**Kick-off: folding quadcopter with a tilting horn loudspeaker**

Police and mountain-rescue services want to speak to people they can't reach on foot. They asked us for an electric quadcopter that carries a horn loudspeaker, folds for the car and is ready within minutes. They fly and mend their own aircraft, so whatever breaks in daily use must come off with hand tools. We plan 500 a year.

What it must do:

- Carry a 30 W loudspeaker payload of 0.48 kg, aimed in flight anywhere from level to straight down.
- Hover for 0.48 h (29 minutes) on one battery.
- Fly forward at up to 15 m/s.
- Weigh less than 12 kg ready to fly, so that one person can carry it.
- Take off from a clear patch 1.8 m across, measured over the propeller tips.
- Fold, with the loudspeaker on, into a case 800 x 550 x 450 mm inside.
- Fold, unfold and change batteries without tools, in gloves.
- Take a hard landing of 150 N on each side of the landing gear.
- Take a careless 50 N push on any open lid.
- Work in rain and at up to 40 °C.
- Let the operator change a propeller, a motor or the loudspeaker at base.

We have turning, milling, sheet metal, welding, painting and electronics assembly in house. Regular suppliers do plastics, rubber, castings, forgings, extrusions, springs, wood and circuit boards. Nobody in our supply chain laminates composites.

## Design

**How big a rotor the case allows**

Hover time sets the rotor, and the rotor sets everything else. Hover power falls as the propeller grows. The 1.8 m patch would allow 700 mm propellers with the motors 550 mm from the centre. Then the folded arms would be too long for the height of the legs, as I show below. With 500 mm propellers the current rises by a fifth and hover drops to about 23 minutes. I settle on 602 mm propellers with the motors 505 mm out. Neighbouring motors are then 714 mm apart, which leaves 112 mm between the discs, and the tips span 2 x 505 + 602 = 1,612 mm.

One propeller gives 26 N at 3,450 rpm, so four lift about 10.6 kg. Thrust goes with speed squared, so 4,800 rpm gives about 50 N each, 1.9 times the weight of a 10.8 kg aircraft. The speed controllers are locked at 4,800 rpm. Torque is 0.75 N m in hover and 0.75 x (4,800/3,450)² = 1.45 N m at the top. The bought frameless 6215 motor gives 1.1 N m continuously and 2.2 at peak, so it drives the propeller directly, without a gearbox. For the structure I use 80 N a rotor.

The battery is a 12-cell pack of 44.4 V and 16 Ah, 3.9 kg. At 28 A in hover, with a fifth kept back, it lasts 16 x 0.8 / 28 = 0.46 h. That is just short. With the same cells an 18 Ah pack would add about 0.5 kg and stand 70 x 18 / 16 = 79 mm high, too tall for the hatch; 22 Ah would also break the 12 kg limit. Denser cells that put 18 Ah into the same size and weight would last 18 x 0.8 / 28 = 0.51 h.

**Where the arms go**

Arms that swing in the plane of the rotors would put the front and rear arm of each side on the same line, at the same height. So they fold down. Straight down doesn't work either: the motor's centre would end 9.5 mm above the floor, with the pod's end in the ground and the pod on the skid. I roll each hinge 32° so that the arm also swings inward, past the nose or tail. The motor's centre then ends 305 - 295.5 cos 32° = 54 mm up, and the pod just clears the floor. Motors at 550 mm would bring that to 16 mm, less than the pod's end needs.

A loose fold would be fatal, so the pin only guides. A collar, made as a union nut on an M48 x 1.5 thread, draws two flat faces together. It takes four turns by hand and then slides back along the arm. I estimate 800 N from a 6 N m twist. The faces would tip open on their upper edge at 800 x 0.0226 = 18 N m, and 50 N of thrust gives 50 x 0.286 = 14.3 N m. The rotor's rocking at 15 m/s adds up to 3.1, and 17.4 is too close to an estimated 18. So the clamping force must be measured before release, and the faces widened if it falls short. At 80 N the collar's lip carries the rest. A weak twist in gloves would leave them loose without showing it, so each collar must get a grip ring that clicks, like a fuel cap's, only at 6 N m. Both halves are 7075, turned and milled.

The arm is 6061 tube, turned to a 1.2 mm wall and tapered from 42 to 34 mm. At the collar's stop screw, 80 N gives 80 x 241 / 1,525 = 13 MPa, and about three times that at the hole's edge. The wires pass through a 20 mm bore in the fold, in a braided sleeve, with 20 mm of slack in each arm.

**A frame round the battery**

Tubes running straight through from arm to arm would cross where the battery lies. Raising the pack over them would make the body taller. Letting the body shell carry the arms would put their bending into its glued seam. So two welded side frames and two folded bulkheads run round the pack, in 5052 sheet cut by laser. Each arm ends over a 40 x 1.5 mm root tube welded to a corner plate. There 80 N gives 80 x 357 / 1,683 = 17 MPa.

The shell then mainly keeps weather out, holds equipment and ties the legs together below. At 500 a year its bosses, ledges and lap joint justify moulds, so both halves and the hatch are glass-filled nylon with a wall of 2.3 to 2.5 mm. Holes that lie across the mould's draw are drilled afterwards in a jig. The motor pods and their finned covers are die-cast aluminium, 2,000 of each a year, because the cover is also the speed controller's heat sink.

**Blades that fold and stay on**

Each blade swings on a plain 8 mm stainless pin held at both ends, in the hub below and a strap above. At 4,800 rpm it pulls 1,270 N, which is 1,270 / 65 = 20 MPa in its eye, and about three times that at the bore's edge. Whether warm, damp nylon bears that for a blade's life isn't shown; a spin test must settle it before any flight, and the eye be thickened if it doesn't. Disc springs give friction, so that the blades stay where they are put. Notches in the strap let a key reach the four hub screws, so a balanced propeller comes off whole. Two propellers are right-handed and two left-handed, to cancel the torque.

Without laminates the blades are glass-filled nylon, about a tenth of their chord thick for stiffness in twist. I estimate flutter at 5,800 rpm when they are warm and damp. A lock at 5,300 rpm would leave 5,800 / 5,300 = 1.1, a thin margin. So it is set at 4,800 rpm, for 5,800 / 4,800 = 1.2; 26 x (4,800/3,450)² = 50 N a rotor still lifts 1.8 times 11.3 kg.

In forward flight a two-bladed rotor also rocks its shaft, by an estimated 3.1 N m at 15 m/s. So the bell has a neck that gives the pressed shaft a seat 7.7 mm long.

**Aiming the horn**

The horn hangs under the nose, where its level mouth stands ahead of the skids' ends. Its pitch axis is 206 mm above the floor. A straight horn with the same sound path would reach about 190 mm from that axis and nearly touch the ground when aimed down. I fold the path back round a reflector, so the mouth is 100 mm from the axis, and its lowest edge stays about 96 mm clear at the worst angle.

Even with all 0.48 kg at the mouth, gravity asks 0.48 x 9.81 x 0.1 = 0.47 N m. Wind at 15 m/s adds less than 0.2. The geared servo is rated at 0.8 N m. It sits inside the housing, its output held still by an axle in the bracket. Two moulded blades stop the horn 2° beyond each end. Four rubber dampers carry the payload, which leaves by four screws and one M8 plug.

**Legs**

Two T-shaped legs of 20 x 1.5 mm 7075 tube stand on skids 397 mm apart. At 150 N the lever from skid to socket is 67 mm, so the leg sees 10 N m / 375 mm³ = 27 MPa. An extruded angle behind each socket passes the load to the battery tray and side frame. Only foam sleeves cushion the skids, which keeps the gear simple and hands hard knocks to the frame.

**Building and mending**

Pods, arms and loudspeaker are built on the bench. The lower shell receives the legs, power board, avionics and frame. The arms are bonded to their root tubes, the tray follows, and the upper shell is glued on with its hatch. Propellers come late and the battery last.

Two sprung latches hold the hatch shut, friction inserts hold it up, and the pack has two straps, a folding handle and an anti-spark plug with a finger loop. A motor comes out after the pod's cover, three bullet plugs and four screws. A broken body-side fold half is bonded in, so that is a workshop job.

**Check against the brief**

- Aim, level to straight down: met, 0 to 90°.
- 30 W: the driver is rated for it, and its peak of √(2 x 30 x 8) = 22 V lies within the 24 V supply. But the amplifier is turned down when the housing gets hot, so how long it gives 30 W at 40 °C has to be tested.
- Payload of 0.48 kg: to be weighed.
- Hover of 0.48 h: missed. My first budget allowed 1,170 W for 9.4 kg and would reach it. With nylon and aluminium throughout I now estimate 10.8 kg, and 27 minutes. A pack with 18 Ah in the same size and weight must be found that still feeds four motors at full speed. The other changes may add 0.5 kg at most: the current then rises to 30 A, which leaves 18 x 0.8 / 30 = 0.48 h, to be timed.
- Under 12 kg: 10.8 kg estimated, 11.3 kg at most with the changes, to be weighed.
- 1.8 m patch: met, 1,612 mm.
- Case: met, about 690 x 490 x 390 mm with the blades laid back by 80°.
- Ready within minutes: to be timed, in gloves.
- No tools to fold or change batteries: met. In gloves: missed, because a collar doesn't show whether it has had its firm 6 N m. The clicking ring has to be worked out, so that it slips at 6 N m when tightened but not when loosened. The latch knobs are only 6 mm across and are to be tested in gloves.
- 15 m/s: missed, because the arms' natural frequencies lie close to rotor speed. The arms and their roots in the frame must be stiffened until these lie clear of the speeds flown. How much that takes has to be worked out with a ground vibration test. A spin test of warm, damp blades must also come before any flight.
- 150 N a side: to be tested. It equals 2.8 g at 10.8 kg. The side rails are my doubt, and the pod's deck and hatch under rotor thrust, so the first aircraft gets a proof load.
- 50 N on the open hatch: to be tested.
- Rain and 40 °C: to be tested. The pods are drained, not sealed, and rely on potted controllers.
- Changing propeller, motor or loudspeaker with hand tools: met. For other daily breakages it is partly missed, because the folds and the shell are bonded. The shell must be screwed and sealed instead, round the folds too, so that a side frame comes out with its fold halves. These stay bonded to it, since screws alone would leave play. The screws, the seal and the frame's way out have to be worked out.

One more risk is a short in an arm. A blown fuse brings the aircraft down, but a short does that anyway and without a fuse can set the wires alight. So each arm has its own 40 A fuse on the power board, rated above its controller's 33 A. Whether it can break the pack's full short-circuit current is to be tested. The model below doesn't have the other changes yet; clicking collars, stiffer arms and roots, the 18 Ah pack and the screwed shell all hold up its release.

design.py (build123d, millimetres) builds the pieces and their assembly, and ends with product, the parts list, where each made piece names the folder of its shop programs. Its other words: bodies: what moves as one, the first standing still; joins: how the copies of a body hold; joints: a tree, each at 0 in the pose drawn; stops: copies that meet at the end of a range; springs: their two ends; cables: drawn only; order: each copy with the way it comes from, and how far; show: about six seconds of the product at work; yearly: how many are made in a year; spec: the ratings, loads, sizes and flows of such a product; drives: what moves each axis; tools: tool points with their payload; balances: it walks, flies, swims or balances. Part 1 of 4:

FILE: design.py
"""Folding quadcopter with a tilting horn loudspeaker. The nose points to -y."""

import functools
import math

from build123d import *


# Layout
ARM_Z = 305  # the arm axes and the shell's joint above the floor; z = 0 of body and pod pieces
MOTOR_R = 505
ARM_NAMES = ("front right", "rear right", "rear left", "front left")
ARM_ANGLES = (-45, 45, 135, 225)
ARM_HANDS = (1, -1, 1, -1)  # 1 turns anticlockwise from above; two propellers are mirrored to cancel the torque
DRAFT = 1.5
CLEAR = {2: 2.4, 2.2: 2.3, 2.5: 2.9, 2.9: 3.2, 3: 3.4, 4: 4.5, 5: 5.3}  # clearance holes
CLOSE_HOLE = 3.1  # for an M3 that sets an angle
PITCH = {2: 0.4, 2.5: 0.45, 3: 0.5, 4: 0.7, 5: 0.8}
PILOT = {2.2: 1.7, 2.9: 2.3}  # holes for tapping screws
TIGHT = 0.02  # under size, for pressed pins
INSERT_D, INSERT_LENGTH = 4, 4  # heat-set M3
# Machine screws without a lock nut, and the latch knobs, take medium threadlocker. Fittings on the roof are bedded in sealant.
# Nylon is abraded and primed where it is bonded, and the glue is toughened epoxy. Latch bolts and collar threads are greased.

WALL = 2.5
HALF_WIDTH, BELLY_Z, SHOULDER_Z, CREST_Z = 99, -31, 22, 90
# A plan runs from nose to tail: nose, nose corner, front shoulder, waist, rear shoulder, tail corner, tail.
BELT_PLAN = ((0, -235), (56, -222), (HALF_WIDTH, -166), (HALF_WIDTH, 0), (HALF_WIDTH, 145), (62, 190), (0, 200))
CREST_PLAN = ((0, -201), (36, -193), (64, -165), (83, -10), (77, 137), (48, 172), (0, 179))
PLAN_RADII = (14, 24, 24, 20)
ROOF_LINE = ((-260, 27), (-215, 42.5), (-170, 56.5), (-125, 69), (-75, 78), (-15, 82), (50, 83), (115, 82), (165, 75.5), (215, 60))
ROOF_CROWN_R = 480
ROOF_EDGE_R, BELLY_EDGE_R = 3.5, 4
# A stub is cut parallel to the body's side: x, its two edges in y, its height above and its depth below the joint.
STUB_ROWS = ((84, 50, 140, 31, 27.5), (92, 49, 147, 31.5, 28), (100, 54, 149, 30, 28), (108, 68, 150, 27.6, 27),
             (118, 81, 155.5, 26.2, 26), (132, 96.3, 167.8, 25.3, 25.3), (152, 116.6, 187.4, 25, 25), (174, 138.6, 209.4, 25, 25))
STUB_END_R, STUB_BORE = 209, 45.2
STUB_SCREW_R, STUB_SCREW_SEAT = 190, 25.2
LAP_HEIGHT, LAP_OUT, LAP_IN, LAP_GAP = 2.8, 1.3, 2.3, 0.15
BOSS_D, DECK_Z = 6.4, -11
DRAIN_D, DRAINS = 3, tuple((x, y) for x in (-70, 70) for y in (-130, 130))

# Dome and aerial
DOME_Y, DOME_D, DOME_HEIGHT, DOME_SKIRT, DOME_WALL, DOME_SINK = -175, 83, 10, 3.5, 2, 2.8
DOME_WINDOW_D = 70
AERIAL_Y, AERIAL_Z, AERIAL_D, AERIAL_HEIGHT, AERIAL_THREAD = 167, 76.5, 16, 9, 6
AERIAL_PAD = 4.2

# Hatch, with its hinge under the rear deck
HATCH_WIDTH, HATCH_FRONT, HATCH_REAR, HATCH_CORNER_R, HATCH_WALL = 152, -124, 120, 16, 2.3
HATCH_GAP, HATCH_REAR_GAP, LEDGE_WIDTH, SEAL_WIDTH, SEAL_HEIGHT = 0.6, 1.3, 6, 3, 2.25
SEAL_FREE, HATCH_RIB_XS, HATCH_RIB_YS = 3, (-20, -7, 7, 20), (-80, 108)
HINGE_Y, HINGE_Z, HINGE_PIN_D, HINGE_PIN_LENGTH, KNUCKLE_D = 140, 71, 4, 20, 8
BARREL_D, BARREL_LENGTH, LEAF_KNUCKLE_D = 6, 12, 9  # two friction inserts hold the hatch with 0.5 N m
LEAF_WIDTH, LEAF_R, LEAF_THICK, LEAF_END_ANGLE, LEAF_FOOT, LEAF_TOP = 52, 29, 3, 276, 62, 2
LEAF_SCREWS = tuple((x, y) for x in (-20, 20) for y in (-56, -36))  # from the hinge
SEAT_WIDTH, SEAT_X, SEAT_LENGTH, SEAT_TOP, SEAT_SCREWS = 10, 31.2, 27, -3, ((0, -9.5), (0, 9.5))
HINGE_PIN_X = SEAT_X + SEAT_WIDTH / 2 - HINGE_PIN_LENGTH  # a pin's inner end
HATCH_OPEN = 99.5  # the leaf meets the deck

# Latches: x across, y back from the hatch's front edge, z up from the seat
LATCH_X, LATCH_SINK, LATCH_PAD = 46, 0.6, 2.8
KEEPER_WIDTH, KEEPER_FRONT, KEEPER_REAR, KEEPER_HEIGHT = 15, -22, -1.2, 9.5
KEEPER_TOE, KEEPER_TOE_HEIGHT, KEEPER_NOTCH_Y, CHEEK_X, KEEPER_NOTCH_R = -18.5, 4, -12, -4.2, 2.5
CHEEK_HEIGHT, RAMP_ANGLE, RAMP_FOOT, RAMP_END_Y = 11.5, 30, 8, -8.5  # the ramp pushes the bolt back as the hatch shuts
KEEPER_SCREWS, KEEPER_THREAD, KEEPER_DRILL = ((-4, -15.2), (4, -15.2)), 4.5, 6
LATCH_LEFT, LATCH_RIGHT, LATCH_FRONT, LATCH_HEIGHT = -3.2, 7.5, -10.3, 10
LATCH_STEP_Y, LATCH_REAR, LATCH_FOOT_HEIGHT = -1, 13, 4.5
LATCH_SCREWS = ((-0.4, 9.6), (4.7, 9.6))
BOLT_Y, BOLT_Z, BOLT_D, BOLT_STEM, BOLT_NOSE, BOLT_THROW, BOLT_TRAVEL = -5.8, 5.5, 4.5, 2.5, 5, 2.7, 2.3
LATCH_SPRING_D, LATCH_SPRING_WIRE, LATCH_SPRING_BORE, LATCH_BORE_DEPTH = 3.7, 0.45, 4, 9.6
LATCH_SPRING_FITTED, LATCH_SPRING_FREE = LATCH_BORE_DEPTH - BOLT_NOSE + BOLT_THROW, 10  # 4 N on the shot bolt
KNOB_D, KNOB_LENGTH = 6, 6.5
BOLT_THREAD, KNOB_THREAD, KNOB_DRILL = 3, 3.8, 4.8  # M2.5

# Arm fold: z runs outward from the seating faces, +x is the way that the arm folds. Inside
SEAT_R, FOLD_ROLL, FOLD_ANGLE = 219, 32, 90  # rolled so that the folded arm clears skid and floor
FOLD_THREAD, FOLD_PITCH = 48, 1.5
FOLD_BORE, FOLD_WEB, FIXED_BOND, MOVING_BOND, BOND_GAP = 20, 6, 36, 40, 0.2
FIXED_SPIGOT_D, FIXED_SHOULDER = 45, STUB_END_R - SEAT_R
ORING_BORE, ORING_CORD, ORING_GROOVE, GROOVE_Z = 45, 2, 2.6, -9.2
FOLD_PIN_D, FOLD_PIN_LENGTH, FOLD_PIN_X, FOLD_PIN_Z, FOLD_PIN_PLAY = 5, 26, 15.5, 6, 0.1
TONGUE_WIDTH, TONGUE_R, SLOT_WIDTH, SLOT_DEPTH = 10, 5, 10.1, 11.5
HEAD_D, HEAD_LENGTH, KNUCKLE_R, MOVING_BORE = 46.2, 13, 8, 34.5
COLLAR_D, COLLAR_RIM_D, COLLAR_START, COLLAR_END, COLLAR_RIM = 54.6, 52.4, -9.7, 16.8, 4
COLLAR_BORE, COLLAR_SEAL_D, COLLAR_THREAD, COLLAR_RELIEF, COLLAR_TRAVEL = 42.6, 48.3, (-6.2, 1), 2.5, 25.5
ARM_SEAL_CORD, ARM_SEAL_BORE, ARM_SEAL_GROOVE = 1.5, 44.4, (14.1, 16.1)
FLUTES, FLUTE_D, FLUTE_DEPTH = 20, 8, 1

ARM_D, ARM_STRAIGHT, ARM_TIP_D, ARM_SHOULDER, ARM_SPIGOT_D, ARM_LENGTH = 42, 75, 34, 183, 30, 221.5
ARM_BORE = ((39.6, 0), (39.6, ARM_STRAIGHT), (39.1, 100), (37.5, 130), (35.2, 155), (32.5, 176), (31, 177), (31, 178))  # a wall of 1.2
ARM_TIP_BORE, BUNG_LENGTH = 27, 6
DOWEL_X, DOWEL_D, DOWEL_LENGTH = -71, 3, 6  # flush in the pod's crown: it keeps the motor upright on its arm
ARM_SCREW_Z = COLLAR_END - HEAD_LENGTH + COLLAR_TRAVEL + 2.9  # its head is the collar's stop
ARM_SCREW_SINK_D = 3.7  # breaks the edge of its hole, which the collar's O-ring crosses on its way from the tip

# Pod: x outward from the motor axis
POD_D, POD_TOP, POD_BOTTOM, POD_WALL, POD_DECK = 70.6, 13.5, -8.5, 2, 3
NECK_X, NECK_WIDTH, NECK_JOIN = -51, 37, (-22, 26.5)
LAMP_R, LAMP_WIDTH, LAMP_EAVE = 45, 39, 6.5
LENS_WIDTH, LENS_TOP, LENS_RIBS, LENS_RIB_PITCH = 33, 4, 5, 2.5
CLAMP_START, CLAMP_D, CLAMP_GAP, CLAMP_FLANGE = -90, 35, 0.4, 2.5
CLAMP_RUN_IN, CLAMP_ROOT_R = (-54, -39), 1  # the flanges run on into the neck's sides and have a rounded root
CLAMP_SCREWS = tuple((x, y) for x in (-83, -59) for y in (-20, 20))
CLAMP_EAR_D, CLAMP_EAR_UP, CLAMP_EAR_DOWN = 7, 6.4, 4.4
CLAMP_BAND_D, CLAMP_BAND, CLAMP_RIBS, CLAMP_RIB_PITCH, CLAMP_RIB_SIZE, CLAMP_RIB_TOP = 37, 3, 7, 4.4, (2, 5.4), 12.5
COVER_SCREWS = tuple((x, y) for x in (-20, 20) for y in (-24, 24))
COVER_THREAD, COVER_DRILL = 7, 9
COVER_THICK, FINS, FIN_FIRST, FIN_PITCH, FIN_THICK, FIN_HEIGHT = 2, 19, -47.5, 5, 1.8, 3
POD_CABLE_WAY, PHASE_X, PHASE_SLOT = 15, 26.5, (7.5, 14)
COVER_DRAIN_D, COVER_DRAINS = 2.5, ((-45, 0), (25, 0))  # between the fins
ESC_SIZE, ESC_X, ESC_PAD = (46, 32, 11), -7, 1
ESC_BLOCK, PHASE_PITCH = (8, 14, 4.5), 3.7  # three bullet sockets on its top
LAMP_SIZE, LAMP_X = (4, 22, 11), 36

# Motor, 6215 outrunner. Inside
MOTOR_D, BELL_BOTTOM, BELL_SEAM, BELL_TOP, RING_BORE, MAGNET_BORE, POLES = 70, 14.3, 36.5, 44, 67, 62.8, 28
STATOR_D, STATOR_BORE, STATOR_Z, STATOR_HEIGHT, SLOTS, COIL_ENDS = 62, 24, 19.5, 15, 24, 2.5
BASE_D, BASE_HEIGHT, BASE_PILOT_D, BASE_PILOT, BASE_STEP_D, BASE_CIRCLE = 41, 5, 23, 2, 26, 32
BEARING_BORE, BEARING_D, BEARING_WIDTH, BEARING_RING_D, BEARING_ZS = 8, 19, 6, 11.5, (14.5, 32)  # 698 ZZ
BELL_PLATE, BELL_BOSS_D, BELL_BOSS, HUB_CIRCLE = 2.5, 30, 5, 23
BELL_GROOVE_D, BELL_GROOVE = 68.4, 2
BELL_BORE, BELL_NECK, HUB_BORE, SHAFT_PRESS = 9, 4, 14, 0.04  # the neck lengthens the shaft's seat and centres the hub
SHAFT_D, SHAFT_SEAT_D, SHAFT_HEAD_D, SHAFT_HEAD, SHAFT_THREAD_DEPTH = BEARING_BORE - 0.01, BELL_BORE + SHAFT_PRESS, 11, 1, 9  # g5: it slides into the bearings
THRUST_WASHER, WAVE_WASHER = (4.3, 11, 1), (8.2, 11, 1)  # the wave washer is 1.6 high when free
BEARING_SPACER = (8.1, 10, 11.4)  # 0.1 short of the outer rings' distance: it leaves the washer's preload to the balls and takes any more

# Propeller, 602 across with 240 of pitch: 26 N at 3,450 rpm, 50 N at 4,800.
# A blade's row: radius, leading and trailing edge across, their heights, thickness. A tenth of the chord thick, it is stiff enough in torsion.
PIVOT_R, PIVOT_D, HUB_WIDTH, HUB_DISC_D, HUB_THICK, STRAP_THICK = 21, 8, 18, 31, 5, 2.5
STRAP_HOLES, STRAP_NOTCH_D, HUB_COUNTERBORE = ((0, 8), (-10.5, 5), (10.5, 5)), 6.6, (6, 1.8)
HUB_SINK_D = HUB_BORE + 0.8  # leads the hub onto the bell's neck and clears its root
ROOT_WIDTH, ROOT_THICK, ROOT_NECK, ROOT_POINT = 21, 5.5, 20, (36, 5)  # the root keeps its width past the start of the thin trailing edge
EYE_THICK, EYE_BORE, BLADE_WASHER = 6, 10, (8.2, 18, 0.5)
PIN_HEAD_D, PIN_HEAD, PIN_THREAD, PIN_DRILL = 10.5, 1.3, 8, 10  # a blade pulls 1,270 N on its pin at 4,800 rpm
DISC_SPRINGS = (8.2, 16, 2)  # three DIN 2093 C 16 in series, 2.7 high when free and 1.2 when flat: 125 N holds a blade with 0.14 N m
BLADE_SCREW_HEAD = (11, 1.4)
BLADE_ROWS = ((33, 8.5, -9, 0, 0, 3.4), (41, 12.2, -14, 0.8, -2.4, 3.9), (52, 16.5, -23.5, 2, -6.2, 4.3), (68, 19.5, -30, 3, -9.6, 4.7),
              (90, 20.5, -31, 3.2, -10, 5), (122, 19.5, -27.5, 3, -8.5, 4.7), (165, 17.5, -22, 2.7, -6, 4),
              (215, 15, -15.5, 2.4, -3.2, 3.1), (264, 12, -10, 2.2, -1, 2.1), (301, 9.5, -6.5, 2, 0.2, 1.4))
AIRFOIL = ((0, 0), (0.05, 0.56), (0.14, 0.89), (0.28, 1), (0.52, 0.79), (0.78, 0.39), (1, 0))
BLADE_EDGE = 0.8
BLADE_FOLD = (-106, 138)  # toward the trailing edge, to the bell; toward the leading edge, to the other blade

LEG_Y, LEG_SPLAY, LEG_D, LEG_WALL = -5, 16.5, 20, 1.5
SOCKET_Z, SOCKET_OUT, SOCKET_D, SOCKET_LENGTH, SOCKET_SEAT = -18, 19.5, 27, 48, 4
SOCKET_BORE = LEG_D + 0.15  # takes the largest drawn tube
SOCKET_NECK, FLANGE_LENGTH, FLANGE_WIDTH, FLANGE_THICK = 2, 22.5, 56, 4
BACKING_ZS, BACKING_THICK, BACKING_SHELF_X, BACKING_SHELF = (-25, -4), 6, 59, 5
STRUT_X, STRUT_YS = 63.5, (-11, 11)  # the tray's screws in a backing angle
SOCKET_SCREWS = tuple((x, y) for x in (-9, 2) for y in (-22, 22))
PINCH_AT, PINCH_EAR, PINCH_SLIT, PINCH_SAW_D, PINCH_SAW_CUTS = (38, 16), 6.5, 1.5, 50, tuple((x, 29) for x in (44, 24))  # slit nearly to the seat
SKID_D, SKID_WALL, SKID_SPAN, SLEEVE_D, SLEEVE_START, SLEEVE_END = 16, 1, 416, 28, 45, 6
TEE_LEG_D, TEE_SKID_D, TEE_HEIGHT, TEE_LENGTH, TEE_GAP, TEE_WEB = 25, 21, 46, 64, 0.25, 3.6
TEE_SCREWS = tuple((side * x, y) for x, y in ((17, 14), (16.5, 39)) for side in (-1, 1))
TEE_SEAT = 11  # the leg's end above the skid's axis

SPEAKER_Y, SPEAKER_Z, SPEAKER_WALL = -127, 206, 2
MOUTH, MOUTH_RADII, MOUTH_Z = ((0, 46.8), (44, 35), (71.5, 33.5)), (50, 70, 13), 100  # a quarter: peak, hollow, corner
NECK_D, FLOOR_Z, SPIGOT_LENGTH = 74, 36, 10
FLARE = ((FLOOR_Z, 0), (50, 0.2), (64, 0.42), (77, 0.62), (89, 0.8), (MOUTH_Z, 1))  # how far round has become mouth
THROAT_D, SOUND_TUBE_D, SOUND_TUBE_END = 18, 23.5, 80
REFLECTOR_D, REFLECTOR_NOSE_D, REFLECTOR_RIM, REFLECTOR_NOSE, REFLECTOR_LEG_TOP = 48, 36, 46, 94, 50
REFLECTOR_DISH_D, REFLECTOR_DISH = 27, 0.5
DRIVER_D, DRIVER_BACK, DRIVER_FLANGE_D, DRIVER_FLANGE, DRIVER_CIRCLE = 44, 12, 59, 3, 52
GASKET, GASKET_FREE = 1, 1.5  # EPDM sponge
HOUSING_REAR, HOUSING_CORNER_R, HOUSING_SCREW_Z, HOUSING_SCREW_ANGLES = -38, 26, 30, (30, 150, 270)
VENT_D, VENT_Z, VENT_ANGLES, REAR_VENT_R = 5, 20, range(210, 331, 20), 8  # underneath and in the tail, out of the rain
TRUNNION_X, TRUNNION_D, BUSH_D, BUSH_LENGTH, BUSH_FLANGE, AXLE_D = 40.1, 16, 12, 6, 1, 9
STOP_R, STOP_SIZE, STOP_END, PITCH_RANGE, PITCH_OVERRUN = 18, (13, 2.2), 44.5, 90, 2
AXLE_FLANGE_D, AXLE_FLANGE, AXLE_SCREW_R, DRIVE_AXLE_END, IDLER_AXLE_END = 20.5, 1.5, 7.6, 25, 34.5
SERVO_BOX, SERVO_SHAFT = ((-4, -8, -6), (24, 22, 6)), 5
SPLINE_TEETH, SPLINE_TIP_D, SPLINE_ROOT_D = 25, 5.9, 5.4  # the standard 25T servo spline
SERVO_SCREWS, AMP_SCREW = ((10, -12), (10, 25.5)), (-25, 0)
AMP_D, AMP_Z, BOARD_THICK, SERVO_LUG, LEAD_Z = 62, -19, 1.6, 2, 8
AMP_PLUGS = {"supply": (-5, -23), "link": (5, -23), "driver": (-15, 18), "servo": (-19, -14)}
BRACKET_INSIDE, BRACKET_THICK, BRACKET_WIDTH, BRACKET_BEND_R = 83, 5, 22, 14
BRACKET_SCREWS = tuple((x, y) for x in (-15, 15) for y in (-5.5, 5.5))
PAYLOAD_SIZE, PAYLOAD_Y, PAYLOAD_BAR, DAMPER_D, DAMPER_HEIGHT = (116, 60, 3), -118, 12, 12, 15
BRACKET_RISE = ARM_Z + BELLY_Z - DAMPER_HEIGHT - PAYLOAD_SIZE[2] - BRACKET_THICK - SPEAKER_Z
DAMPERS = tuple((x, PAYLOAD_Y + y) for x in (-52, 52) for y in (-24, 24))  # outside the bracket, where a driver reaches them
DAMPER_THREAD = 4.5
GROMMET_HOLE, GROMMET_D, TIE_WIDTH = 9, 12, 2.5
PORT_Y, PORT_THREAD, PORT_D, PORT_BODY, PORT_STEM, PORT_DEPTH, PORT_PLUG = -52, 8, 10.5, 7, 6.5, 5, 20  # M8 sensor connector
SPEAKER_LEADS = {"supply": (-1.5, 3), "link": (2, 2)}  # x and diameter

# Inside the body
SHEET = 1.5
BATTERY_SIZE, PAD_SIZE = (136, 190, 70), (104, 176, 5)
HANDLE_D, HANDLE_WIDTH, HANDLE_REACH, HANDLE_LUG_X, HANDLE_LUG, HANDLE_SCOOP = 5, 112, 36, 46, 5, (70, 22, 7)
TRAY_SCREWS = tuple((x, y) for x in (-58, 58) for y in (-80, 80))
TRAY_WIDTH, TRAY_LENGTH, TRAY_LIP, TRAY_LIP_LENGTH, TRAY_WINDOW = 128, 186, 22, 70, (84, 44)
PAD_CORNER_R, WINDOW_R, SIDE_PAD, END_PAD, END_PAD_Z = 4, 8, (10, 60, 2), (60, 10, 5), 10
WINDOW_YS = (-54, 54)
STRAP_YS, STRAP_WIDTH, STRAP_WEB = (-58, 58), 20, 1.2
INLET_AT, INLET_SIZE, INLET_SCREW_X, INLET_POLES, INLET_PLUG = (46, 116), (34, 14, 22), 22, 15, 11  # QS8, 290 from the compass
PACK_OUTLET, PACK_OUTLET_Y, PACK_LEAD_Z = (26, 6, 10), 42.5, 6  # the pack's leads leave its top and pass over the rear strap
PULL_D, PULL_LOOP = 1.5, ((-5, 0, -0.5, 1), (-16, 21, 0, 1), (-7, 30, 1, 0), (2, 22, 0.2, -1), (5, 0, 0, -1))  # the plug's finger loop: y, z and heading
FLOOR_SIDE = ((48, -121), (48, -104), (64, -104), (64, -160), (38, -212))
FLOOR_SCREWS = ((-56, -111), (56, -111))  # under the hatch
CONTROLLER_SIZE, CONTROLLER_Y, CONTROLLER_PAD = (84, 44, 14), -146, (14, 14, 4)
BELLY_POSTS, NOSE_POST, POST_HEIGHT = ((-31, -179), (31, -179)), (0, -206), 35  # two posts are screwed through the belly and hold the floor's front
POSTS = (*BELLY_POSTS, NOSE_POST)
RECEIVER_D, RECEIVER_HEIGHT = 50, 14
REGULATORS = {"Speaker regulator": ((-22, -152), (28, 44, 13)), "Avionics regulator": ((22, -152), (22, 36, 10))}
REGULATOR_SCREW_Y = 12
RADIO_SIZE, RADIO_AT, RADIO_SCREW_X, RADIO_PLUG = (70, 16, 38), (-8, -1), 28, -13
POWER_SIZE, POWER_Y, POWER_Z, POWER_SQUARE = (84, 84), 6, -24.5, 72
OUTLET_Y, OUTLET_SIZE, PLUG_LENGTH = 20, (15.5, 8.2, 16), 9  # XT60
FUSE_X, FUSE_SIZE = 17, (10, 3.2, 3.2)  # one inboard of each arm's socket
TERMINALS, TERMINAL_SIZE, TERMINAL_PINS = ((11, 35), (25, 35)), (10.4, 10.4, 6), (4.435, 1.85)  # REDCUBE M5; pins: pitch and hole
LUG_D, LUG_THICK, LUG_BARREL_D, LUG_BARREL, LUG_TURN = 11, 1.2, 7, (10, 22), -25
OUTLET_PINS = (7.2, 2.7)  # pitch and hole
FEED_XS, CONTROL_X, THROTTLE_Y = (-27, -17.5), -6.5, 6  # the power board's small sockets
VOLTS, PEAK_AMPS, TOP_RPM = 44.4, 33, 4800  # the blades may flutter at 5,800 rpm

# Centre frame: it carries the arms' moments round the battery, from arm to arm and to the legs.
BULKHEAD_Y = BATTERY_SIZE[1] / 2 + END_PAD[2] + SHEET  # the face away from the battery
BULKHEAD_WIDTH, BULKHEAD_TOP, BULKHEAD_FOOT, FOOT_NOTCH, FRONT_SHELF, REAR_SHELF = 152, 26, 27.5, (96, 14), 13, 28
CORNER_THICK, CORNER_HALF, CORNER_LAP, CORNER_KNEE, CORNER_ARC, CORNER_WAY = 3, 22, (44, -8), (70, 80), (40, 35), 30
CORNER_SCREWS, CLINCH_HOLE = tuple((x, z) for x in (51, 67) for z in (-1, 15)), 5.4
TUBE_D, TUBE_WALL, TUBE_END_R = 40, 1.5, 204
RAIL_X, RAIL_THICK, RAIL_TOP, RAIL_END, RAIL_KNEES = 88, 2, 30, 20, (36, 52, 66)
RAIL_FOOT, RAIL_SCREW_X = (48, 15.5), 77.5
RAIL_WINDOW, RAIL_WINDOW_AT, RAIL_HOLE_D, RAIL_HOLES = (27, 22), (82.5, -3), 18, tuple((y, 12) for y in (-45, -15, 15, 45))
SLEEVED_D, CLIP_BORE, CLIP_BASE, CLIP_AT = 9, 10, (14, 14, 1.2), (60, -10)  # an arm's three wires in their braided sleeve


def tan(degrees):
    return math.tan(math.radians(degrees))


def polar(radius, degrees):
    return radius * math.cos(math.radians(degrees)), radius * math.sin(math.radians(degrees))


def ring(radius, count, first=0):
    """Points evenly spaced on a circle."""
    return [polar(radius, first + 360 * k / count) for k in range(count)]


def half_section(points):
    """A sketch of (diameter, z) points, to be revolved about z."""
    with BuildSketch(Plane.XZ) as sketch:
        with BuildLine():
            Polyline([(d / 2, z) for d, z in points], close=True)
        make_face()
    return sketch.sketch


def turned(points):
    with BuildPart() as part:
        revolve(half_section(points), Axis.Z)
    return part.part


def rods(points, d, z0, z1, draft=0):
    """Upright cylinders from z0 to z1 at the points; with draft they narrow toward z1."""
    rod = turned([(0, z0), (d, z0), (d - 2 * tan(draft) * abs(z1 - z0), z1), (0, z1)])
    return [Pos(x, y) * rod for x, y in points]


def drilled(d, depth):
    """A blind hole from z = 0 downward that ends in the drill's point."""
    return turned([(0, 1), (d, 1), (d, -depth), (0, -depth - d / 2 * tan(31))])


def tapped(d, depth, drill_depth):
    """A blind tapped hole from z = 0 downward."""
    core = d - PITCH[d]
    return turned([(0, 1), (d, 1), (d, -depth), (core, -depth), (core, -drill_depth), (0, -drill_depth - core / 2 * tan(31))])


def block(low, high):
    return Solid.make_box(*(b - a for a, b in zip(low, high)), Plane(low))


def prism(sketch, z0, z1, draft=0):
    """A flat sketch drawn from z0 to z1; with draft it narrows toward z1."""
    with BuildPart() as part:
        extrude(Pos(0, 0, z0) * sketch, amount=abs(z1 - z0), dir=(0, 0, 1 if z1 > z0 else -1), taper=draft)
    return part.part


def rounded(width, length, radius, at=(0, 0)):
    with BuildSketch() as sketch:
        with Locations(at):
            RectangleRounded(width, length, radius)
    return sketch.sketch


def even(rows, count):
    """Rows at even steps of their first size, on curves through the given ones that never overshoot."""
    rates = [[(v - u) / (b[0] - a[0]) for u, v in zip(a, b)] for a, b in zip(rows, rows[1:])]
    slopes = [rates[0], *([2 * p * q / (p + q) if p * q > 0 else 0 for p, q in zip(a, b)] for a, b in zip(rates, rates[1:])), rates[-1]]
    out = []
    for i in range(count):
        x = rows[0][0] + (rows[-1][0] - rows[0][0]) * i / (count - 1)
        k = max(j for j in range(len(rows) - 1) if rows[j][0] <= x)
        h = rows[k + 1][0] - rows[k][0]
        t = (x - rows[k][0]) / h
        out.append([(1 + 2 * t) * (1 - t) ** 2 * a + t * (1 - t) ** 2 * h * p + t * t * (3 - 2 * t) * b + t * t * (t - 1) * h * q
                    for a, b, p, q in zip(rows[k], rows[k + 1], slopes[k], slopes[k + 1])])
    return out


# ---------------------------------------------------------------- Shell, hatch and dome

def plan(points, inset=0):
    """The body's outline from above."""
    nose, nose_corner, front, waist, rear, tail_corner, tail = points
    left = lambda p: (-p[0], p[1])
    with BuildSketch() as sketch:
        with BuildLine():
            ThreePointArc(left(nose_corner), nose, nose_corner)
            ThreePointArc(tail_corner, tail, left(tail_corner))
            for side in (lambda p: p, left):
                Line(side(nose_corner), side(front))
                Line(side(front), side(rear)) if waist[0] == front[0] else ThreePointArc(side(front), side(waist), side(rear))
                Line(side(rear), side(tail_corner))
        make_face()
        for corner, radius in zip((nose_corner, front, rear, tail_corner), PLAN_RADII):
            fillet([v for v in sketch.vertices() if math.dist((abs(v.X), v.Y), corner) < 0.01], radius)
        if inset:
            offset(amount=-inset)
    return sketch.sketch


@functools.cache
def roof(drop=0):
    """All that lies under the crowned roof, lowered by drop."""
    if drop:
        return Pos(0, 0, -drop) * roof()
    half = 130
    sag = ROOF_CROWN_R - math.sqrt(ROOF_CROWN_R ** 2 - half ** 2)
    with BuildSketch(Plane.XZ) as section:
        with BuildLine():
            ThreePointArc((-half, -sag), (0, 0), (half, -sag))
            Polyline((half, -sag), (half, -160), (-half, -160), (-half, -sag))
        make_face()
    with BuildPart() as part:
        loft([Pos(0, y, z) * section.sketch for y, z in even(ROOF_LINE, 14)])
    return part.part


def on_roof(x, y, sink=0):
    """A place on the roof, with z along its normal."""
    point, normal = max(roof().find_intersection_points(Axis((x, y, 0), (0, 0, 1))), key=lambda hit: hit[0].Z)
    return Plane(point - normal * sink, x_dir=Vector(0, 1, 0).cross(normal), z_dir=normal).location


def stubs(side, inset):
    """The four stubs, which flare into the body, shaped for its upper (side 1) or lower (side -1) half."""
    sections = []
    for x, y0, y1, up, down in even(STUB_ROWS, 16):
        thin = inset * (1.15 + (inset == WALL) * max(x - 104, 0) / 35)  # further out the bore shapes the room
        across, high = (y1 - y0) / 2 - thin * math.sqrt(2), (up if side > 0 else down) - thin
        points = [(x, (y0 + y1) / 2 + across * u, side * high * v) for u, v in (polar(1, a) for a in range(-10, 191, 10))]
        arch = Edge.make_spline([Vector(p) for p in points], parameters=list(range(len(points))))
        foot = [Vector(x, p[1], -side * 12) for p in (points[-1], points[0])]
        sections.append(Wire([arch, Edge.make_line(points[-1], foot[0]), Edge.make_line(*foot), Edge.make_line(foot[1], points[0])]))
    end = Plane((*polar(STUB_END_R - inset % WALL, 45), 0), z_dir=(*polar(1, 45), side * tan(1)))
    stub = Solid.make_loft(sections) - end * block((-80, -80, 0), (80, 80, 80))
    right = [stub, stub.mirror(Plane.XZ)]
    return right + [s.mirror(Plane.YZ) for s in right]


@functools.cache
def hull(side, inset=0):
    """The body above (side 1) or below (side -1) its joint as one solid; with inset, the room inside it."""
    belt = lambda z: Pos(0, 0, z) * plan(BELT_PLAN, inset + side * z * tan(DRAFT))
    with BuildPart() as part:
        if side > 0:
            loft([belt(-3), belt(SHOULDER_Z - inset / 4), Pos(0, 0, CREST_Z) * plan(CREST_PLAN, inset * 1.1)], ruled=True)
            add(roof(inset), mode=Mode.INTERSECT)
            if not inset:
                fillet(part.faces().sort_by(Axis.Z)[-1].edges(), ROOF_EDGE_R)
        else:
            loft([belt(3), belt(BELLY_Z + inset)], ruled=True)
            fillet(part.faces().sort_by(Axis.Z)[0].edges(), BELLY_EDGE_R - inset)
        for stub in stubs(side, inset):
            add(stub)
        joint = -side * bool(inset)  # a room reaches past the joint
        add(block((-300, -300, min(joint, -side * 40)), (300, 300, max(joint, -side * 40))), mode=Mode.SUBTRACT)
    return part.part


def stub_bores(d, start=128):
    return [Rot(0, 0, angle) * Rot(0, 90, 0) * rod for angle in ARM_ANGLES for rod in rods([(0, 0)], d, start, STUB_END_R + 5)]


def lap(outer, inner, z0, z1, clear):
    """A band along the joint, left out at the stubs."""
    with BuildSketch() as band:
        add(plan(BELT_PLAN, outer))
        add(plan(BELT_PLAN, inner), mode=Mode.SUBTRACT)
        first, last = STUB_ROWS[1][1] - clear, STUB_ROWS[3][2] + 6 + clear
        with GridLocations(2 * HALF_WIDTH, first + last, 2, 2):
            Rectangle(50, last - first, mode=Mode.SUBTRACT)
    return [prism(face, z0, z1) for face in band.sketch.faces()]


def hatch_outline(grow=0, rear=None):
    """The hatch from above, larger by grow."""
    front, back = HATCH_FRONT - grow, HATCH_REAR + (grow if rear is None else rear)
    return rounded(HATCH_WIDTH + 2 * grow, back - front, HATCH_CORNER_R + grow, (0, (front + back) / 2))


def roof_layer(sketch, top, bottom):
    """What a sketch cuts out of the roof between two depths; top None is open above."""
    with BuildPart() as part:
        add(prism(sketch, 20, 110))
        if top is not None:
            add(roof(top), mode=Mode.INTERSECT)
        add(roof(bottom), mode=Mode.SUBTRACT)
    return part.part


BODY = Pos(0, 0, ARM_Z)
LATCHES = [on_roof(x, HATCH_FRONT, LATCH_SINK) for x in (-LATCH_X, LATCH_X)]
DOME = on_roof(0, DOME_Y, DOME_SINK)
HINGE = Pos(0, HINGE_Y, HINGE_Z)
LEDGE_DEPTH = HATCH_WALL + SEAL_HEIGHT
ROLLED = [Rot(0, 0, angle) * Rot(-hand * FOLD_ROLL, 0, 0) for angle, hand in zip(ARM_ANGLES, ARM_HANDS)]
STUB_SCREWS = [place * Pos(STUB_SCREW_R, 0, -STUB_SCREW_SEAT) * Rot(180, 0, 0) for place in ROLLED]
SOCKETS = [Pos(0, LEG_Y) * Rot(0, 0, turn) * Pos(HALF_WIDTH + SOCKET_Z * tan(DRAFT), 0, SOCKET_Z) * Rot(0, 90 + DRAFT, 0) for turn in (0, 180)]
SEAT_BOSSES = [(x, HINGE_Y + y) for x in (-SEAT_X, SEAT_X) for _, y in SEAT_SCREWS]
FLOOR_INSIDE = BELLY_Z + WALL
POWER_HOLES = ring(POWER_SQUARE / math.sqrt(2), 4, 45)
POWER_SCREWS = [(x, POWER_Y + y) for x, y in POWER_HOLES]
# Holes drilled in a jig after moulding: place (z out of the hole), diameter, depth
LOWER_SHELL_HOLES = ([(place, CLEAR[3], 4) for place in STUB_SCREWS]
                     + [(socket * Pos(x, y), CLEAR[4], 4) for socket in SOCKETS for x, y in SOCKET_SCREWS])
UPPER_SHELL_HOLES = [(latch * Pos(x, y), CLEAR[2], 4) for latch in LATCHES for x, y in KEEPER_SCREWS]
HATCH_HOLES = [(latch * Pos(x, y), CLEAR[2], 4) for latch in LATCHES for x, y in LATCH_SCREWS]


def jig_holes(holes):
    return [place * drilled(d, depth) for place, d, depth in holes]


def bosses(points, root, top, floor, screw=2.9):
    """Screw bosses that stand from root to top, and their cored holes, which end at floor."""
    way = math.copysign(1, top - root)
    return (rods(points, BOSS_D + 2 * tan(0.7) * abs(top - root), root, top, 0.7),
            rods(points, PILOT[screw] + 0.05, top + way, floor, 0.5))


def make_lower_shell(as_moulded=False):
    with BuildPart() as part:
        add(hull(-1))
        add(hull(-1, WALL), mode=Mode.SUBTRACT)
        add(stub_bores(STUB_BORE), mode=Mode.SUBTRACT)
        add(lap(LAP_OUT, LAP_IN, -0.5, LAP_HEIGHT, 2))
        for points, top in ((TRAY_SCREWS, DECK_Z - SHEET), (FLOOR_SCREWS, DECK_Z)):
            studs, holes = bosses(points, FLOOR_INSIDE - 0.5, top, FLOOR_INSIDE + 1.5)
            add(studs)
            add(holes, mode=Mode.SUBTRACT)
        add(rods(POWER_SCREWS, 2 * INSERT_D + 0.1, FLOOR_INSIDE - 0.5, POWER_Z, 0.7))
        add(rods(POWER_SCREWS, INSERT_D, POWER_Z, POWER_Z - INSERT_LENGTH - 1.2), mode=Mode.SUBTRACT)
        add(rods(BELLY_POSTS, BOSS_D + 1, FLOOR_INSIDE - 0.5, DECK_Z, 0.7))
        add(rods(BELLY_POSTS, CLEAR[3], BELLY_Z - 0.1, DECK_Z + 0.1, -0.55), mode=Mode.SUBTRACT)
        # gussets beside the leg sockets
        for socket in SOCKETS:
            for side in (-1, 1):
                y = side * (FLANGE_WIDTH / 2 + 3)
                foot = Pos(0, 0, FLOOR_INSIDE - 0.5) * rounded(11, 2.2, 0.5, (HALF_WIDTH - 9, y))
                tip = Pos(0, 0, -3) * rounded(1.6, 1.4, 0.5, (HALF_WIDTH - 2.2, y))
                gusset = Solid.make_loft([foot.wire(), tip.wire()], ruled=True)
                add(Pos(0, LEG_Y) * Rot(0, 0, 0 if socket.position.X > 0 else 180) * gusset)
        add([place * turned([(0, 0), (6.2, 0), (10.2, 1.5), (0, 1.5)]) for place in STUB_SCREWS], mode=Mode.SUBTRACT)  # flat seats
        add(rods(DAMPERS, CLEAR[3], BELLY_Z - 1, FLOOR_INSIDE + 1), mode=Mode.SUBTRACT)
        add(rods([(0, PORT_Y)], PORT_THREAD + 0.3, BELLY_Z - 1, FLOOR_INSIDE + 1) + rods(DRAINS, DRAIN_D, BELLY_Z - 1, FLOOR_INSIDE + 1), mode=Mode.SUBTRACT)
        if not as_moulded:
            add(jig_holes(LOWER_SHELL_HOLES), mode=Mode.SUBTRACT)
    return part.part


def hatch_well(inset=0, open_above=False):
    """The trough in the roof that the hatch lies in, seen from below."""
    with BuildPart() as part:
        add(prism(hatch_outline(HATCH_GAP + WALL + 0.4 - inset, HATCH_REAR_GAP + WALL + 0.4 - inset), 90, 40, 0.7))
        add(roof(LEDGE_DEPTH + WALL - inset), mode=Mode.SUBTRACT)
        if not open_above:
            add(roof(1), mode=Mode.INTERSECT)
    return part.part


def dome_well(inset=0, open_above=False):
    rim = DOME_D + 8 - inset
    top = [(0, 6), (rim + 2, 6)] if open_above else [(0, 0)]
    return DOME * turned([*top, (rim, 0), (rim - 2 * WALL, inset - WALL), (0, inset - WALL)])


def make_upper_shell(as_moulded=False):
    with BuildPart() as part:
        add(hull(1))
        add(hull(1, WALL), mode=Mode.SUBTRACT)
        add(stub_bores(STUB_BORE), mode=Mode.SUBTRACT)
        add(lap(LAP_OUT - LAP_GAP, WALL + 1, -1, LAP_HEIGHT + LAP_GAP, 1), mode=Mode.SUBTRACT)
        # hatch ledge and opening
        add(hatch_well())
        recess = prism(hatch_outline(HATCH_GAP + 0.15, HATCH_REAR_GAP + 0.15), 90, 40, 0.55)
        add(recess - roof(LEDGE_DEPTH), mode=Mode.SUBTRACT)
        add(prism(hatch_outline(HATCH_GAP - LEDGE_WIDTH), 45, 100), mode=Mode.SUBTRACT)
        # dome seat and the window for the satellite receiver
        add(dome_well())
        add(DOME * turned([(0, 0), (DOME_D + 0.4, 0), (DOME_D + 6, 6), (0, 6)]), mode=Mode.SUBTRACT)
        add(rods([(0, DOME.position.Y)], DOME_WINDOW_D, 30, 80), mode=Mode.SUBTRACT)
        # flat seats for the keepers and the aerial
        for latch in LATCHES:
            add(latch * prism(rounded(KEEPER_WIDTH + 1, 8, 2, (0, KEEPER_SCREWS[0][1])), -1, -LATCH_PAD))
            add(latch * prism(rounded(KEEPER_WIDTH + 0.6, 24, 0.5, (0, KEEPER_FRONT + 11.7)), 0, 3), mode=Mode.SUBTRACT)
        add(rods([(0, AERIAL_Y)], AERIAL_D + 2, AERIAL_Z - 3.2, AERIAL_Z, 3))
        add(rods([(0, AERIAL_Y)], AERIAL_D - 3, AERIAL_Z - 1, AERIAL_Z - AERIAL_PAD, 3))
        add(rods([(0, AERIAL_Y)], AERIAL_D + 0.6, AERIAL_Z, AERIAL_Z + 5, -3), mode=Mode.SUBTRACT)
        add(rods([(0, AERIAL_Y)], AERIAL_D - 3.6, AERIAL_Z - AERIAL_PAD, AERIAL_Z - 8, -3), mode=Mode.SUBTRACT)
        add(rods([(0, AERIAL_Y)], AERIAL_THREAD + 0.4, 60, 90, -0.5), mode=Mode.SUBTRACT)
        studs, holes = bosses(SEAT_BOSSES, HINGE_Z + 9, HINGE_Z + SEAT_TOP, HINGE_Z + 4.4)
        add([stud & roof(1) for stud in studs])
        add(holes, mode=Mode.SUBTRACT)
        if not as_moulded:
            add(jig_holes(UPPER_SHELL_HOLES), mode=Mode.SUBTRACT)
    return part.part


def make_hatch(as_moulded=False):
    with BuildPart() as part:
        add(roof_layer(hatch_outline(), 0, HATCH_WALL))
        front, rear = HATCH_RIB_YS
        for x in HATCH_RIB_XS:
            add(prism(rounded(1.45, rear - front, 0.5, (x, (front + rear) / 2)), HINGE_Z + 12, HINGE_Z + LEAF_TOP, 0.55) & roof(1))
        for latch in LATCHES:
            middle, width = (LATCH_LEFT + LATCH_RIGHT) / 2, LATCH_RIGHT - LATCH_LEFT
            add(latch * prism(rounded(width + 1, 6, 2, (middle, LATCH_SCREWS[0][1])), -1, -LATCH_PAD))
            add(latch * prism(rounded(width + 0.6, 20, 0.5, (middle, LATCH_REAR - 9.7)), 0, 3), mode=Mode.SUBTRACT)
        studs, holes = bosses([(x, HINGE_Y + y) for x, y in LEAF_SCREWS], HINGE_Z + 10, HINGE_Z + LEAF_TOP, HINGE_Z + 9.6)
        add(studs)
        add(holes, mode=Mode.SUBTRACT)
        if not as_moulded:
            add(jig_holes(HATCH_HOLES), mode=Mode.SUBTRACT)
    return part.part


def make_hatch_seal():
    """Sponge strip on the ledge; the hatch squeezes it by a quarter."""
    with BuildSketch() as strip:
        add(hatch_outline(-0.6))
        add(hatch_outline(-0.6 - SEAL_WIDTH), mode=Mode.SUBTRACT)
    return roof_layer(strip.sketch, LEDGE_DEPTH - SEAL_FREE, LEDGE_DEPTH)


def dome_body(inset=0):
    r, top = DOME_D / 2 - inset, DOME_HEIGHT - inset
    with BuildPart() as part:
        with BuildSketch(Plane.XZ) as section:
            with BuildLine():
                knee = (r - 1, DOME_SKIRT + 1.5 - inset)
                Polyline((0, top), (0, 0), (r, 0), knee)
                TangentArc((0, top), knee, tangent=(1, 0))
            make_face()
            fillet(section.vertices().sort_by_distance((*knee, 0))[0], 4 - inset)
        revolve(axis=Axis.Z)
    return part.part


def make_dome():
    with BuildPart() as part:
        add(dome_body())
        add(dome_body(DOME_WALL), mode=Mode.SUBTRACT)
    return part.part

def leaf_profile():
    """The gooseneck's section: x toward the tail, y up, about the pin."""
    outer, inner = LEAF_R + LEAF_THICK / 2, LEAF_R - LEAF_THICK / 2
    with BuildSketch() as sketch:
        Circle(outer)
        Circle(inner, mode=Mode.SUBTRACT)
        Polygon((0, LEAF_TOP), (-60, LEAF_TOP), (-60, -60), polar(60, LEAF_END_ANGLE), (0, 0), align=None, mode=Mode.INTERSECT)
        with Locations(Rot(0, 0, LEAF_END_ANGLE)):
            Rectangle(outer, LEAF_THICK, align=(Align.MIN, Align.CENTER))
        with Locations((-LEAF_R, LEAF_TOP)):
            Rectangle(LEAF_FOOT - LEAF_R, LEAF_THICK, align=Align.MAX)
        Circle(LEAF_KNUCKLE_D / 2)
    return sketch.sketch


def seat_profile():
    with BuildSketch() as sketch:
        Circle(KNUCKLE_D / 2)
        with Locations((0, SEAT_TOP)):
            Rectangle(SEAT_LENGTH, LEAF_THICK, align=(Align.CENTER, Align.MAX))
        Rectangle(KNUCKLE_D, -SEAT_TOP, align=(Align.CENTER, Align.MAX))
        fillet(sketch.vertices().sort_by_distance((0, SEAT_TOP, 0))[:2], 2.2)
    return sketch.sketch


BARREL_HOLES = [(Rot(0, turn, 0) * Pos(0, 0, LEAF_WIDTH / 2), BARREL_D - 0.1, BARREL_LENGTH + 1) for turn in (90, -90)]  # the inserts are knurled


def make_hinge_leaf():
    with BuildPart() as part:
        extrude(Plane.YZ * leaf_profile(), amount=LEAF_WIDTH / 2, both=True)
        add(jig_holes(BARREL_HOLES), mode=Mode.SUBTRACT)
        add(rods(LEAF_SCREWS, CLEAR[2.9], LEAF_TOP - LEAF_THICK, LEAF_TOP), mode=Mode.SUBTRACT)
    return part.part


def make_hinge_seat():
    with BuildPart() as part:
        extrude(Plane.YZ * seat_profile(), amount=SEAT_WIDTH / 2, both=True)
        with Locations(Plane.YZ):
            Cylinder((HINGE_PIN_D - TIGHT) / 2, SEAT_WIDTH, mode=Mode.SUBTRACT)
        add(rods(SEAT_SCREWS, CLEAR[2.9], SEAT_TOP - LEAF_THICK, SEAT_TOP), mode=Mode.SUBTRACT)
    return part.part


# ---------------------------------------------------------------- Latches

ACROSS = Rot(0, 90, 0)  # lays a turned piece along +x


def keeper_outline():
    """The keeper's raised block and cheek from above."""
    half = KEEPER_WIDTH / 2
    with BuildSketch() as sketch:
        Polygon((-half, KEEPER_TOE), (half, KEEPER_TOE), (half, KEEPER_NOTCH_Y), (CHEEK_X, KEEPER_NOTCH_Y), (CHEEK_X, KEEPER_REAR), (-half, KEEPER_REAR), align=None)
        fillet(sketch.vertices().sort_by_distance((CHEEK_X, KEEPER_NOTCH_Y, 0))[0], KEEPER_NOTCH_R)
    return sketch.sketch


def keeper_base():
    with BuildSketch() as sketch:
        add(keeper_outline())
        with Locations((0, KEEPER_FRONT)):
            Rectangle(KEEPER_WIDTH, KEEPER_TOE - KEEPER_FRONT, align=(Align.CENTER, Align.MIN))
        fillet(sketch.vertices().group_by(Axis.Y)[0], 1.5)
    return sketch.sketch


RAMP_POINT = (CHEEK_X + 0.5, RAMP_END_Y, RAMP_FOOT - 0.5 / tan(RAMP_ANGLE))  # the point of the cone in which the ramp runs out


def make_latch_keeper():
    with BuildPart() as part:
        extrude(keeper_base(), amount=KEEPER_TOE_HEIGHT)
        extrude(keeper_outline(), amount=KEEPER_HEIGHT)
        add(block((-KEEPER_WIDTH / 2, KEEPER_TOE, 0), (CHEEK_X, KEEPER_REAR, CHEEK_HEIGHT)))
        rise = CHEEK_HEIGHT - RAMP_POINT[2] + 1
        with BuildSketch(Plane.XZ.offset(-RAMP_END_Y)):
            with Locations(RAMP_POINT[::2]):
                Polygon((0, 0), (rise * tan(RAMP_ANGLE), rise), (-rise * tan(RAMP_ANGLE), rise), align=None)
        extrude(amount=-RAMP_END_Y, dir=(0, 1, 0), mode=Mode.SUBTRACT)
        add(Pos(RAMP_POINT) * turned([(0, 0), (2 * rise * tan(RAMP_ANGLE), rise), (0, rise)]), mode=Mode.SUBTRACT)
        add(Pos(CHEEK_X, BOLT_Y, BOLT_Z) * ACROSS * rods([(0, 0)], BOLT_D + 0.2, -5, 1)[0], mode=Mode.SUBTRACT)
        add([Pos(x, y) * Rot(180, 0, 0) * tapped(2, KEEPER_THREAD, KEEPER_DRILL) for x, y in KEEPER_SCREWS], mode=Mode.SUBTRACT)
    return part.part


def latch_profile():
    """The latch body from the side: x back, y up."""
    with BuildSketch() as sketch:
        Polygon((LATCH_FRONT, 0), (LATCH_REAR, 0), (LATCH_REAR, LATCH_FOOT_HEIGHT), (LATCH_STEP_Y + 3, LATCH_FOOT_HEIGHT),
                (LATCH_STEP_Y, LATCH_HEIGHT), (LATCH_FRONT, LATCH_HEIGHT), align=None)
        fillet(sketch.vertices().filter_by_position(Axis.Y, LATCH_FOOT_HEIGHT, LATCH_HEIGHT).filter_by_position(Axis.X, LATCH_FRONT, LATCH_REAR - 1), 2.5)
    return sketch.sketch


LATCH_BORES = ((BOLT_D + 0.1, BOLT_NOSE - BOLT_THROW + BOLT_TRAVEL), (LATCH_SPRING_BORE, LATCH_BORE_DEPTH), (BOLT_STEM + 0.1, LATCH_RIGHT - LATCH_LEFT + 1))


def make_latch_body():
    left = Pos(LATCH_LEFT, BOLT_Y, BOLT_Z) * ACROSS
    with BuildPart() as part:
        extrude(Plane.YZ.offset(LATCH_LEFT) * latch_profile(), amount=LATCH_RIGHT - LATCH_LEFT, dir=(1, 0, 0))
        for d, depth in LATCH_BORES:
            add(left * rods([(0, 0)], d, -1, depth)[0], mode=Mode.SUBTRACT)
        add(rods(LATCH_SCREWS, 2, -1, LATCH_FOOT_HEIGHT), mode=Mode.SUBTRACT)  # M2
    return part.part


BOLT_LENGTH = BOLT_THROW + LATCH_RIGHT - LATCH_LEFT + BOLT_THREAD
BOLT_PROFILE = [(BOLT_D - 1, 0), (BOLT_D, 0.5), (BOLT_D, BOLT_NOSE), (BOLT_STEM, BOLT_NOSE), (BOLT_STEM, BOLT_LENGTH - 0.3), (BOLT_STEM - 0.6, BOLT_LENGTH)]
KNOB_PROFILE = [(KNOB_D - 1.6, 0), (KNOB_D - 1.6, 1.2), (KNOB_D, 2.2), (KNOB_D, KNOB_LENGTH - 0.8), (KNOB_D - 1.6, KNOB_LENGTH)]


def solid_of(profile):
    """An outside profile closed to the axis."""
    return [(0, profile[0][1]), *profile, (0, profile[-1][1])]


def make_latch_bolt():
    with BuildPart() as part:
        revolve(half_section(solid_of(BOLT_PROFILE)), Axis.Z)
    return part.part


def make_latch_knob():
    with BuildPart() as part:
        revolve(half_section(solid_of(KNOB_PROFILE)), Axis.Z)
        add(Rot(180, 0, 0) * tapped(BOLT_STEM, KNOB_THREAD, KNOB_DRILL), mode=Mode.SUBTRACT)
    return part.part


def make_latch_spring():
    return make_ring(LATCH_SPRING_D - 2 * LATCH_SPRING_WIRE, LATCH_SPRING_D, LATCH_SPRING_FITTED)


# ---------------------------------------------------------------- Arm and its fold

FIXED_END, FIXED_BORE, THREAD_START = FIXED_SHOULDER - FIXED_BOND, TUBE_D + BOND_GAP, GROOVE_Z + ORING_GROOVE
FIXED_SPIGOT = [(FIXED_SPIGOT_D - 1, FIXED_END), (FIXED_SPIGOT_D, FIXED_END + 0.5), (FIXED_SPIGOT_D, FIXED_SHOULDER), (FOLD_THREAD, FIXED_SHOULDER)]
FIXED_GROOVE = [(FOLD_THREAD, GROOVE_Z), (ORING_BORE, GROOVE_Z), (ORING_BORE, THREAD_START), (FOLD_THREAD, THREAD_START)]
FIXED_NOSE = [(FOLD_THREAD, -0.9), (FOLD_THREAD - 1.8, 0)]
FIXED_OUTSIDE = [*FIXED_SPIGOT, *FIXED_GROOVE, *FIXED_NOSE]
FIXED_INSIDE = [(FIXED_BORE + 1, FIXED_END), (FIXED_BORE, FIXED_END + 0.5), (FIXED_BORE, -FOLD_WEB - 6), (FOLD_BORE + 1.6, -FOLD_WEB), (FOLD_BORE, -FOLD_WEB + 0.8),
                (FOLD_BORE, -0.5), (FOLD_BORE + 1, 0)]
MOVING_END, MOVING_SPIGOT_D = HEAD_LENGTH + MOVING_BOND, ARM_BORE[0][0] - BOND_GAP
MOVING_OUTSIDE = [(HEAD_D - 1, 0), (HEAD_D, 0.5), (HEAD_D, HEAD_LENGTH - 0.3), (HEAD_D - 0.6, HEAD_LENGTH), (MOVING_SPIGOT_D, HEAD_LENGTH),
                  (MOVING_SPIGOT_D, MOVING_END - 0.5), (MOVING_SPIGOT_D - 1, MOVING_END)]
MOVING_INSIDE = [(FOLD_BORE + 2, 0), (FOLD_BORE, 1), (FOLD_BORE, HEAD_LENGTH - 0.5), (MOVING_BORE, HEAD_LENGTH + 3), (MOVING_BORE, MOVING_END - 0.5), (MOVING_BORE + 1, MOVING_END)]
COLLAR_OUTSIDE = [(COLLAR_RIM_D - 0.8, COLLAR_START), (COLLAR_RIM_D, COLLAR_START + 0.4), (COLLAR_RIM_D, COLLAR_START + COLLAR_RIM),
                  (COLLAR_D, COLLAR_START + COLLAR_RIM + 1.25), (COLLAR_D, COLLAR_END - COLLAR_RIM - 1.25),
                  (COLLAR_RIM_D, COLLAR_END - COLLAR_RIM), (COLLAR_RIM_D, COLLAR_END - 2.4), (COLLAR_RIM_D - 4.8, COLLAR_END)]
COLLAR_PILOT_D, RELIEF_END = HEAD_D + 0.2, COLLAR_THREAD[1] + COLLAR_RELIEF
COLLAR_INSIDE = [(COLLAR_SEAL_D + 1, COLLAR_START), (COLLAR_SEAL_D, COLLAR_START + 0.9), (COLLAR_SEAL_D, COLLAR_THREAD[0]), *[(FOLD_THREAD, z) for z in COLLAR_THREAD],
                 (COLLAR_SEAL_D, COLLAR_THREAD[1]), (COLLAR_SEAL_D, RELIEF_END), (COLLAR_PILOT_D, RELIEF_END), (COLLAR_PILOT_D, HEAD_LENGTH),
                 (COLLAR_BORE, HEAD_LENGTH), (COLLAR_BORE, ARM_SEAL_GROOVE[0]), *[(ARM_SEAL_BORE, z) for z in ARM_SEAL_GROOVE],
                 (COLLAR_BORE, ARM_SEAL_GROOVE[1]), (COLLAR_BORE, COLLAR_END)]
FLUTE_R = (COLLAR_D + FLUTE_D) / 2 - FLUTE_DEPTH
FOLD_PIN = Pos(FOLD_PIN_X, 0, FOLD_PIN_Z) * Rot(90, 0, 0)


def make_fixed_half():
    """Bonded over a root tube and into a stub; M48 x 1.5 on its nose for the collar."""
    with BuildPart() as part:
        revolve(half_section(FIXED_OUTSIDE + FIXED_INSIDE[::-1]), Axis.Z)
        with BuildSketch(Plane.XZ):
            with Locations((FOLD_PIN_X, FOLD_PIN_Z)):
                Circle(TONGUE_R)
                Rectangle(2 * TONGUE_R, FOLD_PIN_Z, align=(Align.CENTER, Align.MAX))
                Circle((FOLD_PIN_D + FOLD_PIN_PLAY) / 2, mode=Mode.SUBTRACT)
        extrude(amount=TONGUE_WIDTH / 2, both=True)
        with Locations(Pos(FIXED_SPIGOT_D / 2, 0, STUB_SCREW_R - SEAT_R) * ACROSS):
            Hole(3 / 2, 5)  # M3
    return part.part


def make_moving_half():
    """Bonded into an arm. The collar's thread passes over its plain head, and the collar's lip bears on the back of it."""
    with BuildPart() as part:
        revolve(half_section(MOVING_OUTSIDE + MOVING_INSIDE[::-1]), Axis.Z)
        with BuildSketch(Plane.XZ):  # the flat that is the folded stop, and the knuckle, which swings clear of the seating face
            flat = FOLD_PIN_X + FOLD_PIN_Z
            with Locations((flat - KNUCKLE_R, 0)):
                Rectangle(HEAD_D, HEAD_LENGTH + 1, align=Align.MIN)
            with Locations((flat - KNUCKLE_R, KNUCKLE_R)):
                Circle(KNUCKLE_R, mode=Mode.SUBTRACT)
                Rectangle(KNUCKLE_R, HEAD_LENGTH, align=Align.MIN, mode=Mode.SUBTRACT)
        extrude(amount=FOLD_THREAD, both=True, mode=Mode.SUBTRACT)
        Box(FOLD_THREAD, SLOT_WIDTH, SLOT_DEPTH, align=(Align.MIN, Align.CENTER, Align.MIN), mode=Mode.SUBTRACT)
        with Locations(FOLD_PIN):
            Cylinder((FOLD_PIN_D - TIGHT) / 2, FOLD_THREAD, mode=Mode.SUBTRACT)
        with Locations(Pos(ARM_D / 2, 0, HEAD_LENGTH + ARM_SCREW_Z) * ACROSS):
            Hole(3 / 2, 8)  # M3
    return part.part


def make_collar():
    """A union nut: 6 N m draws the seating faces together with 800 N. That clamp and the drag of its two O-rings keep it from creeping."""
    with BuildPart() as part:
        revolve(half_section(COLLAR_OUTSIDE + COLLAR_INSIDE[::-1]), Axis.Z)
        with PolarLocations(FLUTE_R, FLUTES):
            Cylinder(FLUTE_D / 2, 2 * COLLAR_END, mode=Mode.SUBTRACT)
    return part.part


ARM_HOLES = [(Pos(ARM_D / 2, 0, ARM_SCREW_Z) * ACROSS, CLOSE_HOLE, 4)]
ARM_HOLES += [(Rot(0, 0, 180 + roll) * Pos(ARM_SPIGOT_D / 2, 0, MOTOR_R + DOWEL_X - SEAT_R - HEAD_LENGTH) * ACROSS, DOWEL_D + 0.05, 4)
              for roll in (-FOLD_ROLL, FOLD_ROLL)]  # one for each hand of fold
ARM_TIP = [(ARM_TIP_D, ARM_SHOULDER), (ARM_SPIGOT_D, ARM_SHOULDER), (ARM_SPIGOT_D, ARM_LENGTH - 0.5), (ARM_SPIGOT_D - 1, ARM_LENGTH)]
ARM_INSIDE = [(ARM_BORE[0][0] + 0.6, 0), (ARM_BORE[0][0], 0.3), *ARM_BORE[1:], (ARM_TIP_BORE, ARM_BORE[-1][1]), (ARM_TIP_BORE, ARM_LENGTH - 0.4), (ARM_TIP_BORE + 0.8, ARM_LENGTH)]


def make_arm():
    with BuildPart() as part:
        with BuildSketch(Plane.XZ):
            with BuildLine():
                knee = (ARM_D / 2, ARM_STRAIGHT)
                TangentArc(knee, (ARM_TIP_D / 2, ARM_SHOULDER), tangent=(0, 1))
                Polyline(*[(d / 2, z) for d, z in ARM_TIP + ARM_INSIDE[::-1]], (ARM_D / 2, 0), knee)
            make_face()
        revolve(axis=Axis.Z)
        add(jig_holes(ARM_HOLES), mode=Mode.SUBTRACT)
        with Locations(ARM_HOLES[0][0]):
            CounterSinkHole(CLOSE_HOLE / 2, ARM_SCREW_SINK_D / 2, 1, 90)
    return part.part
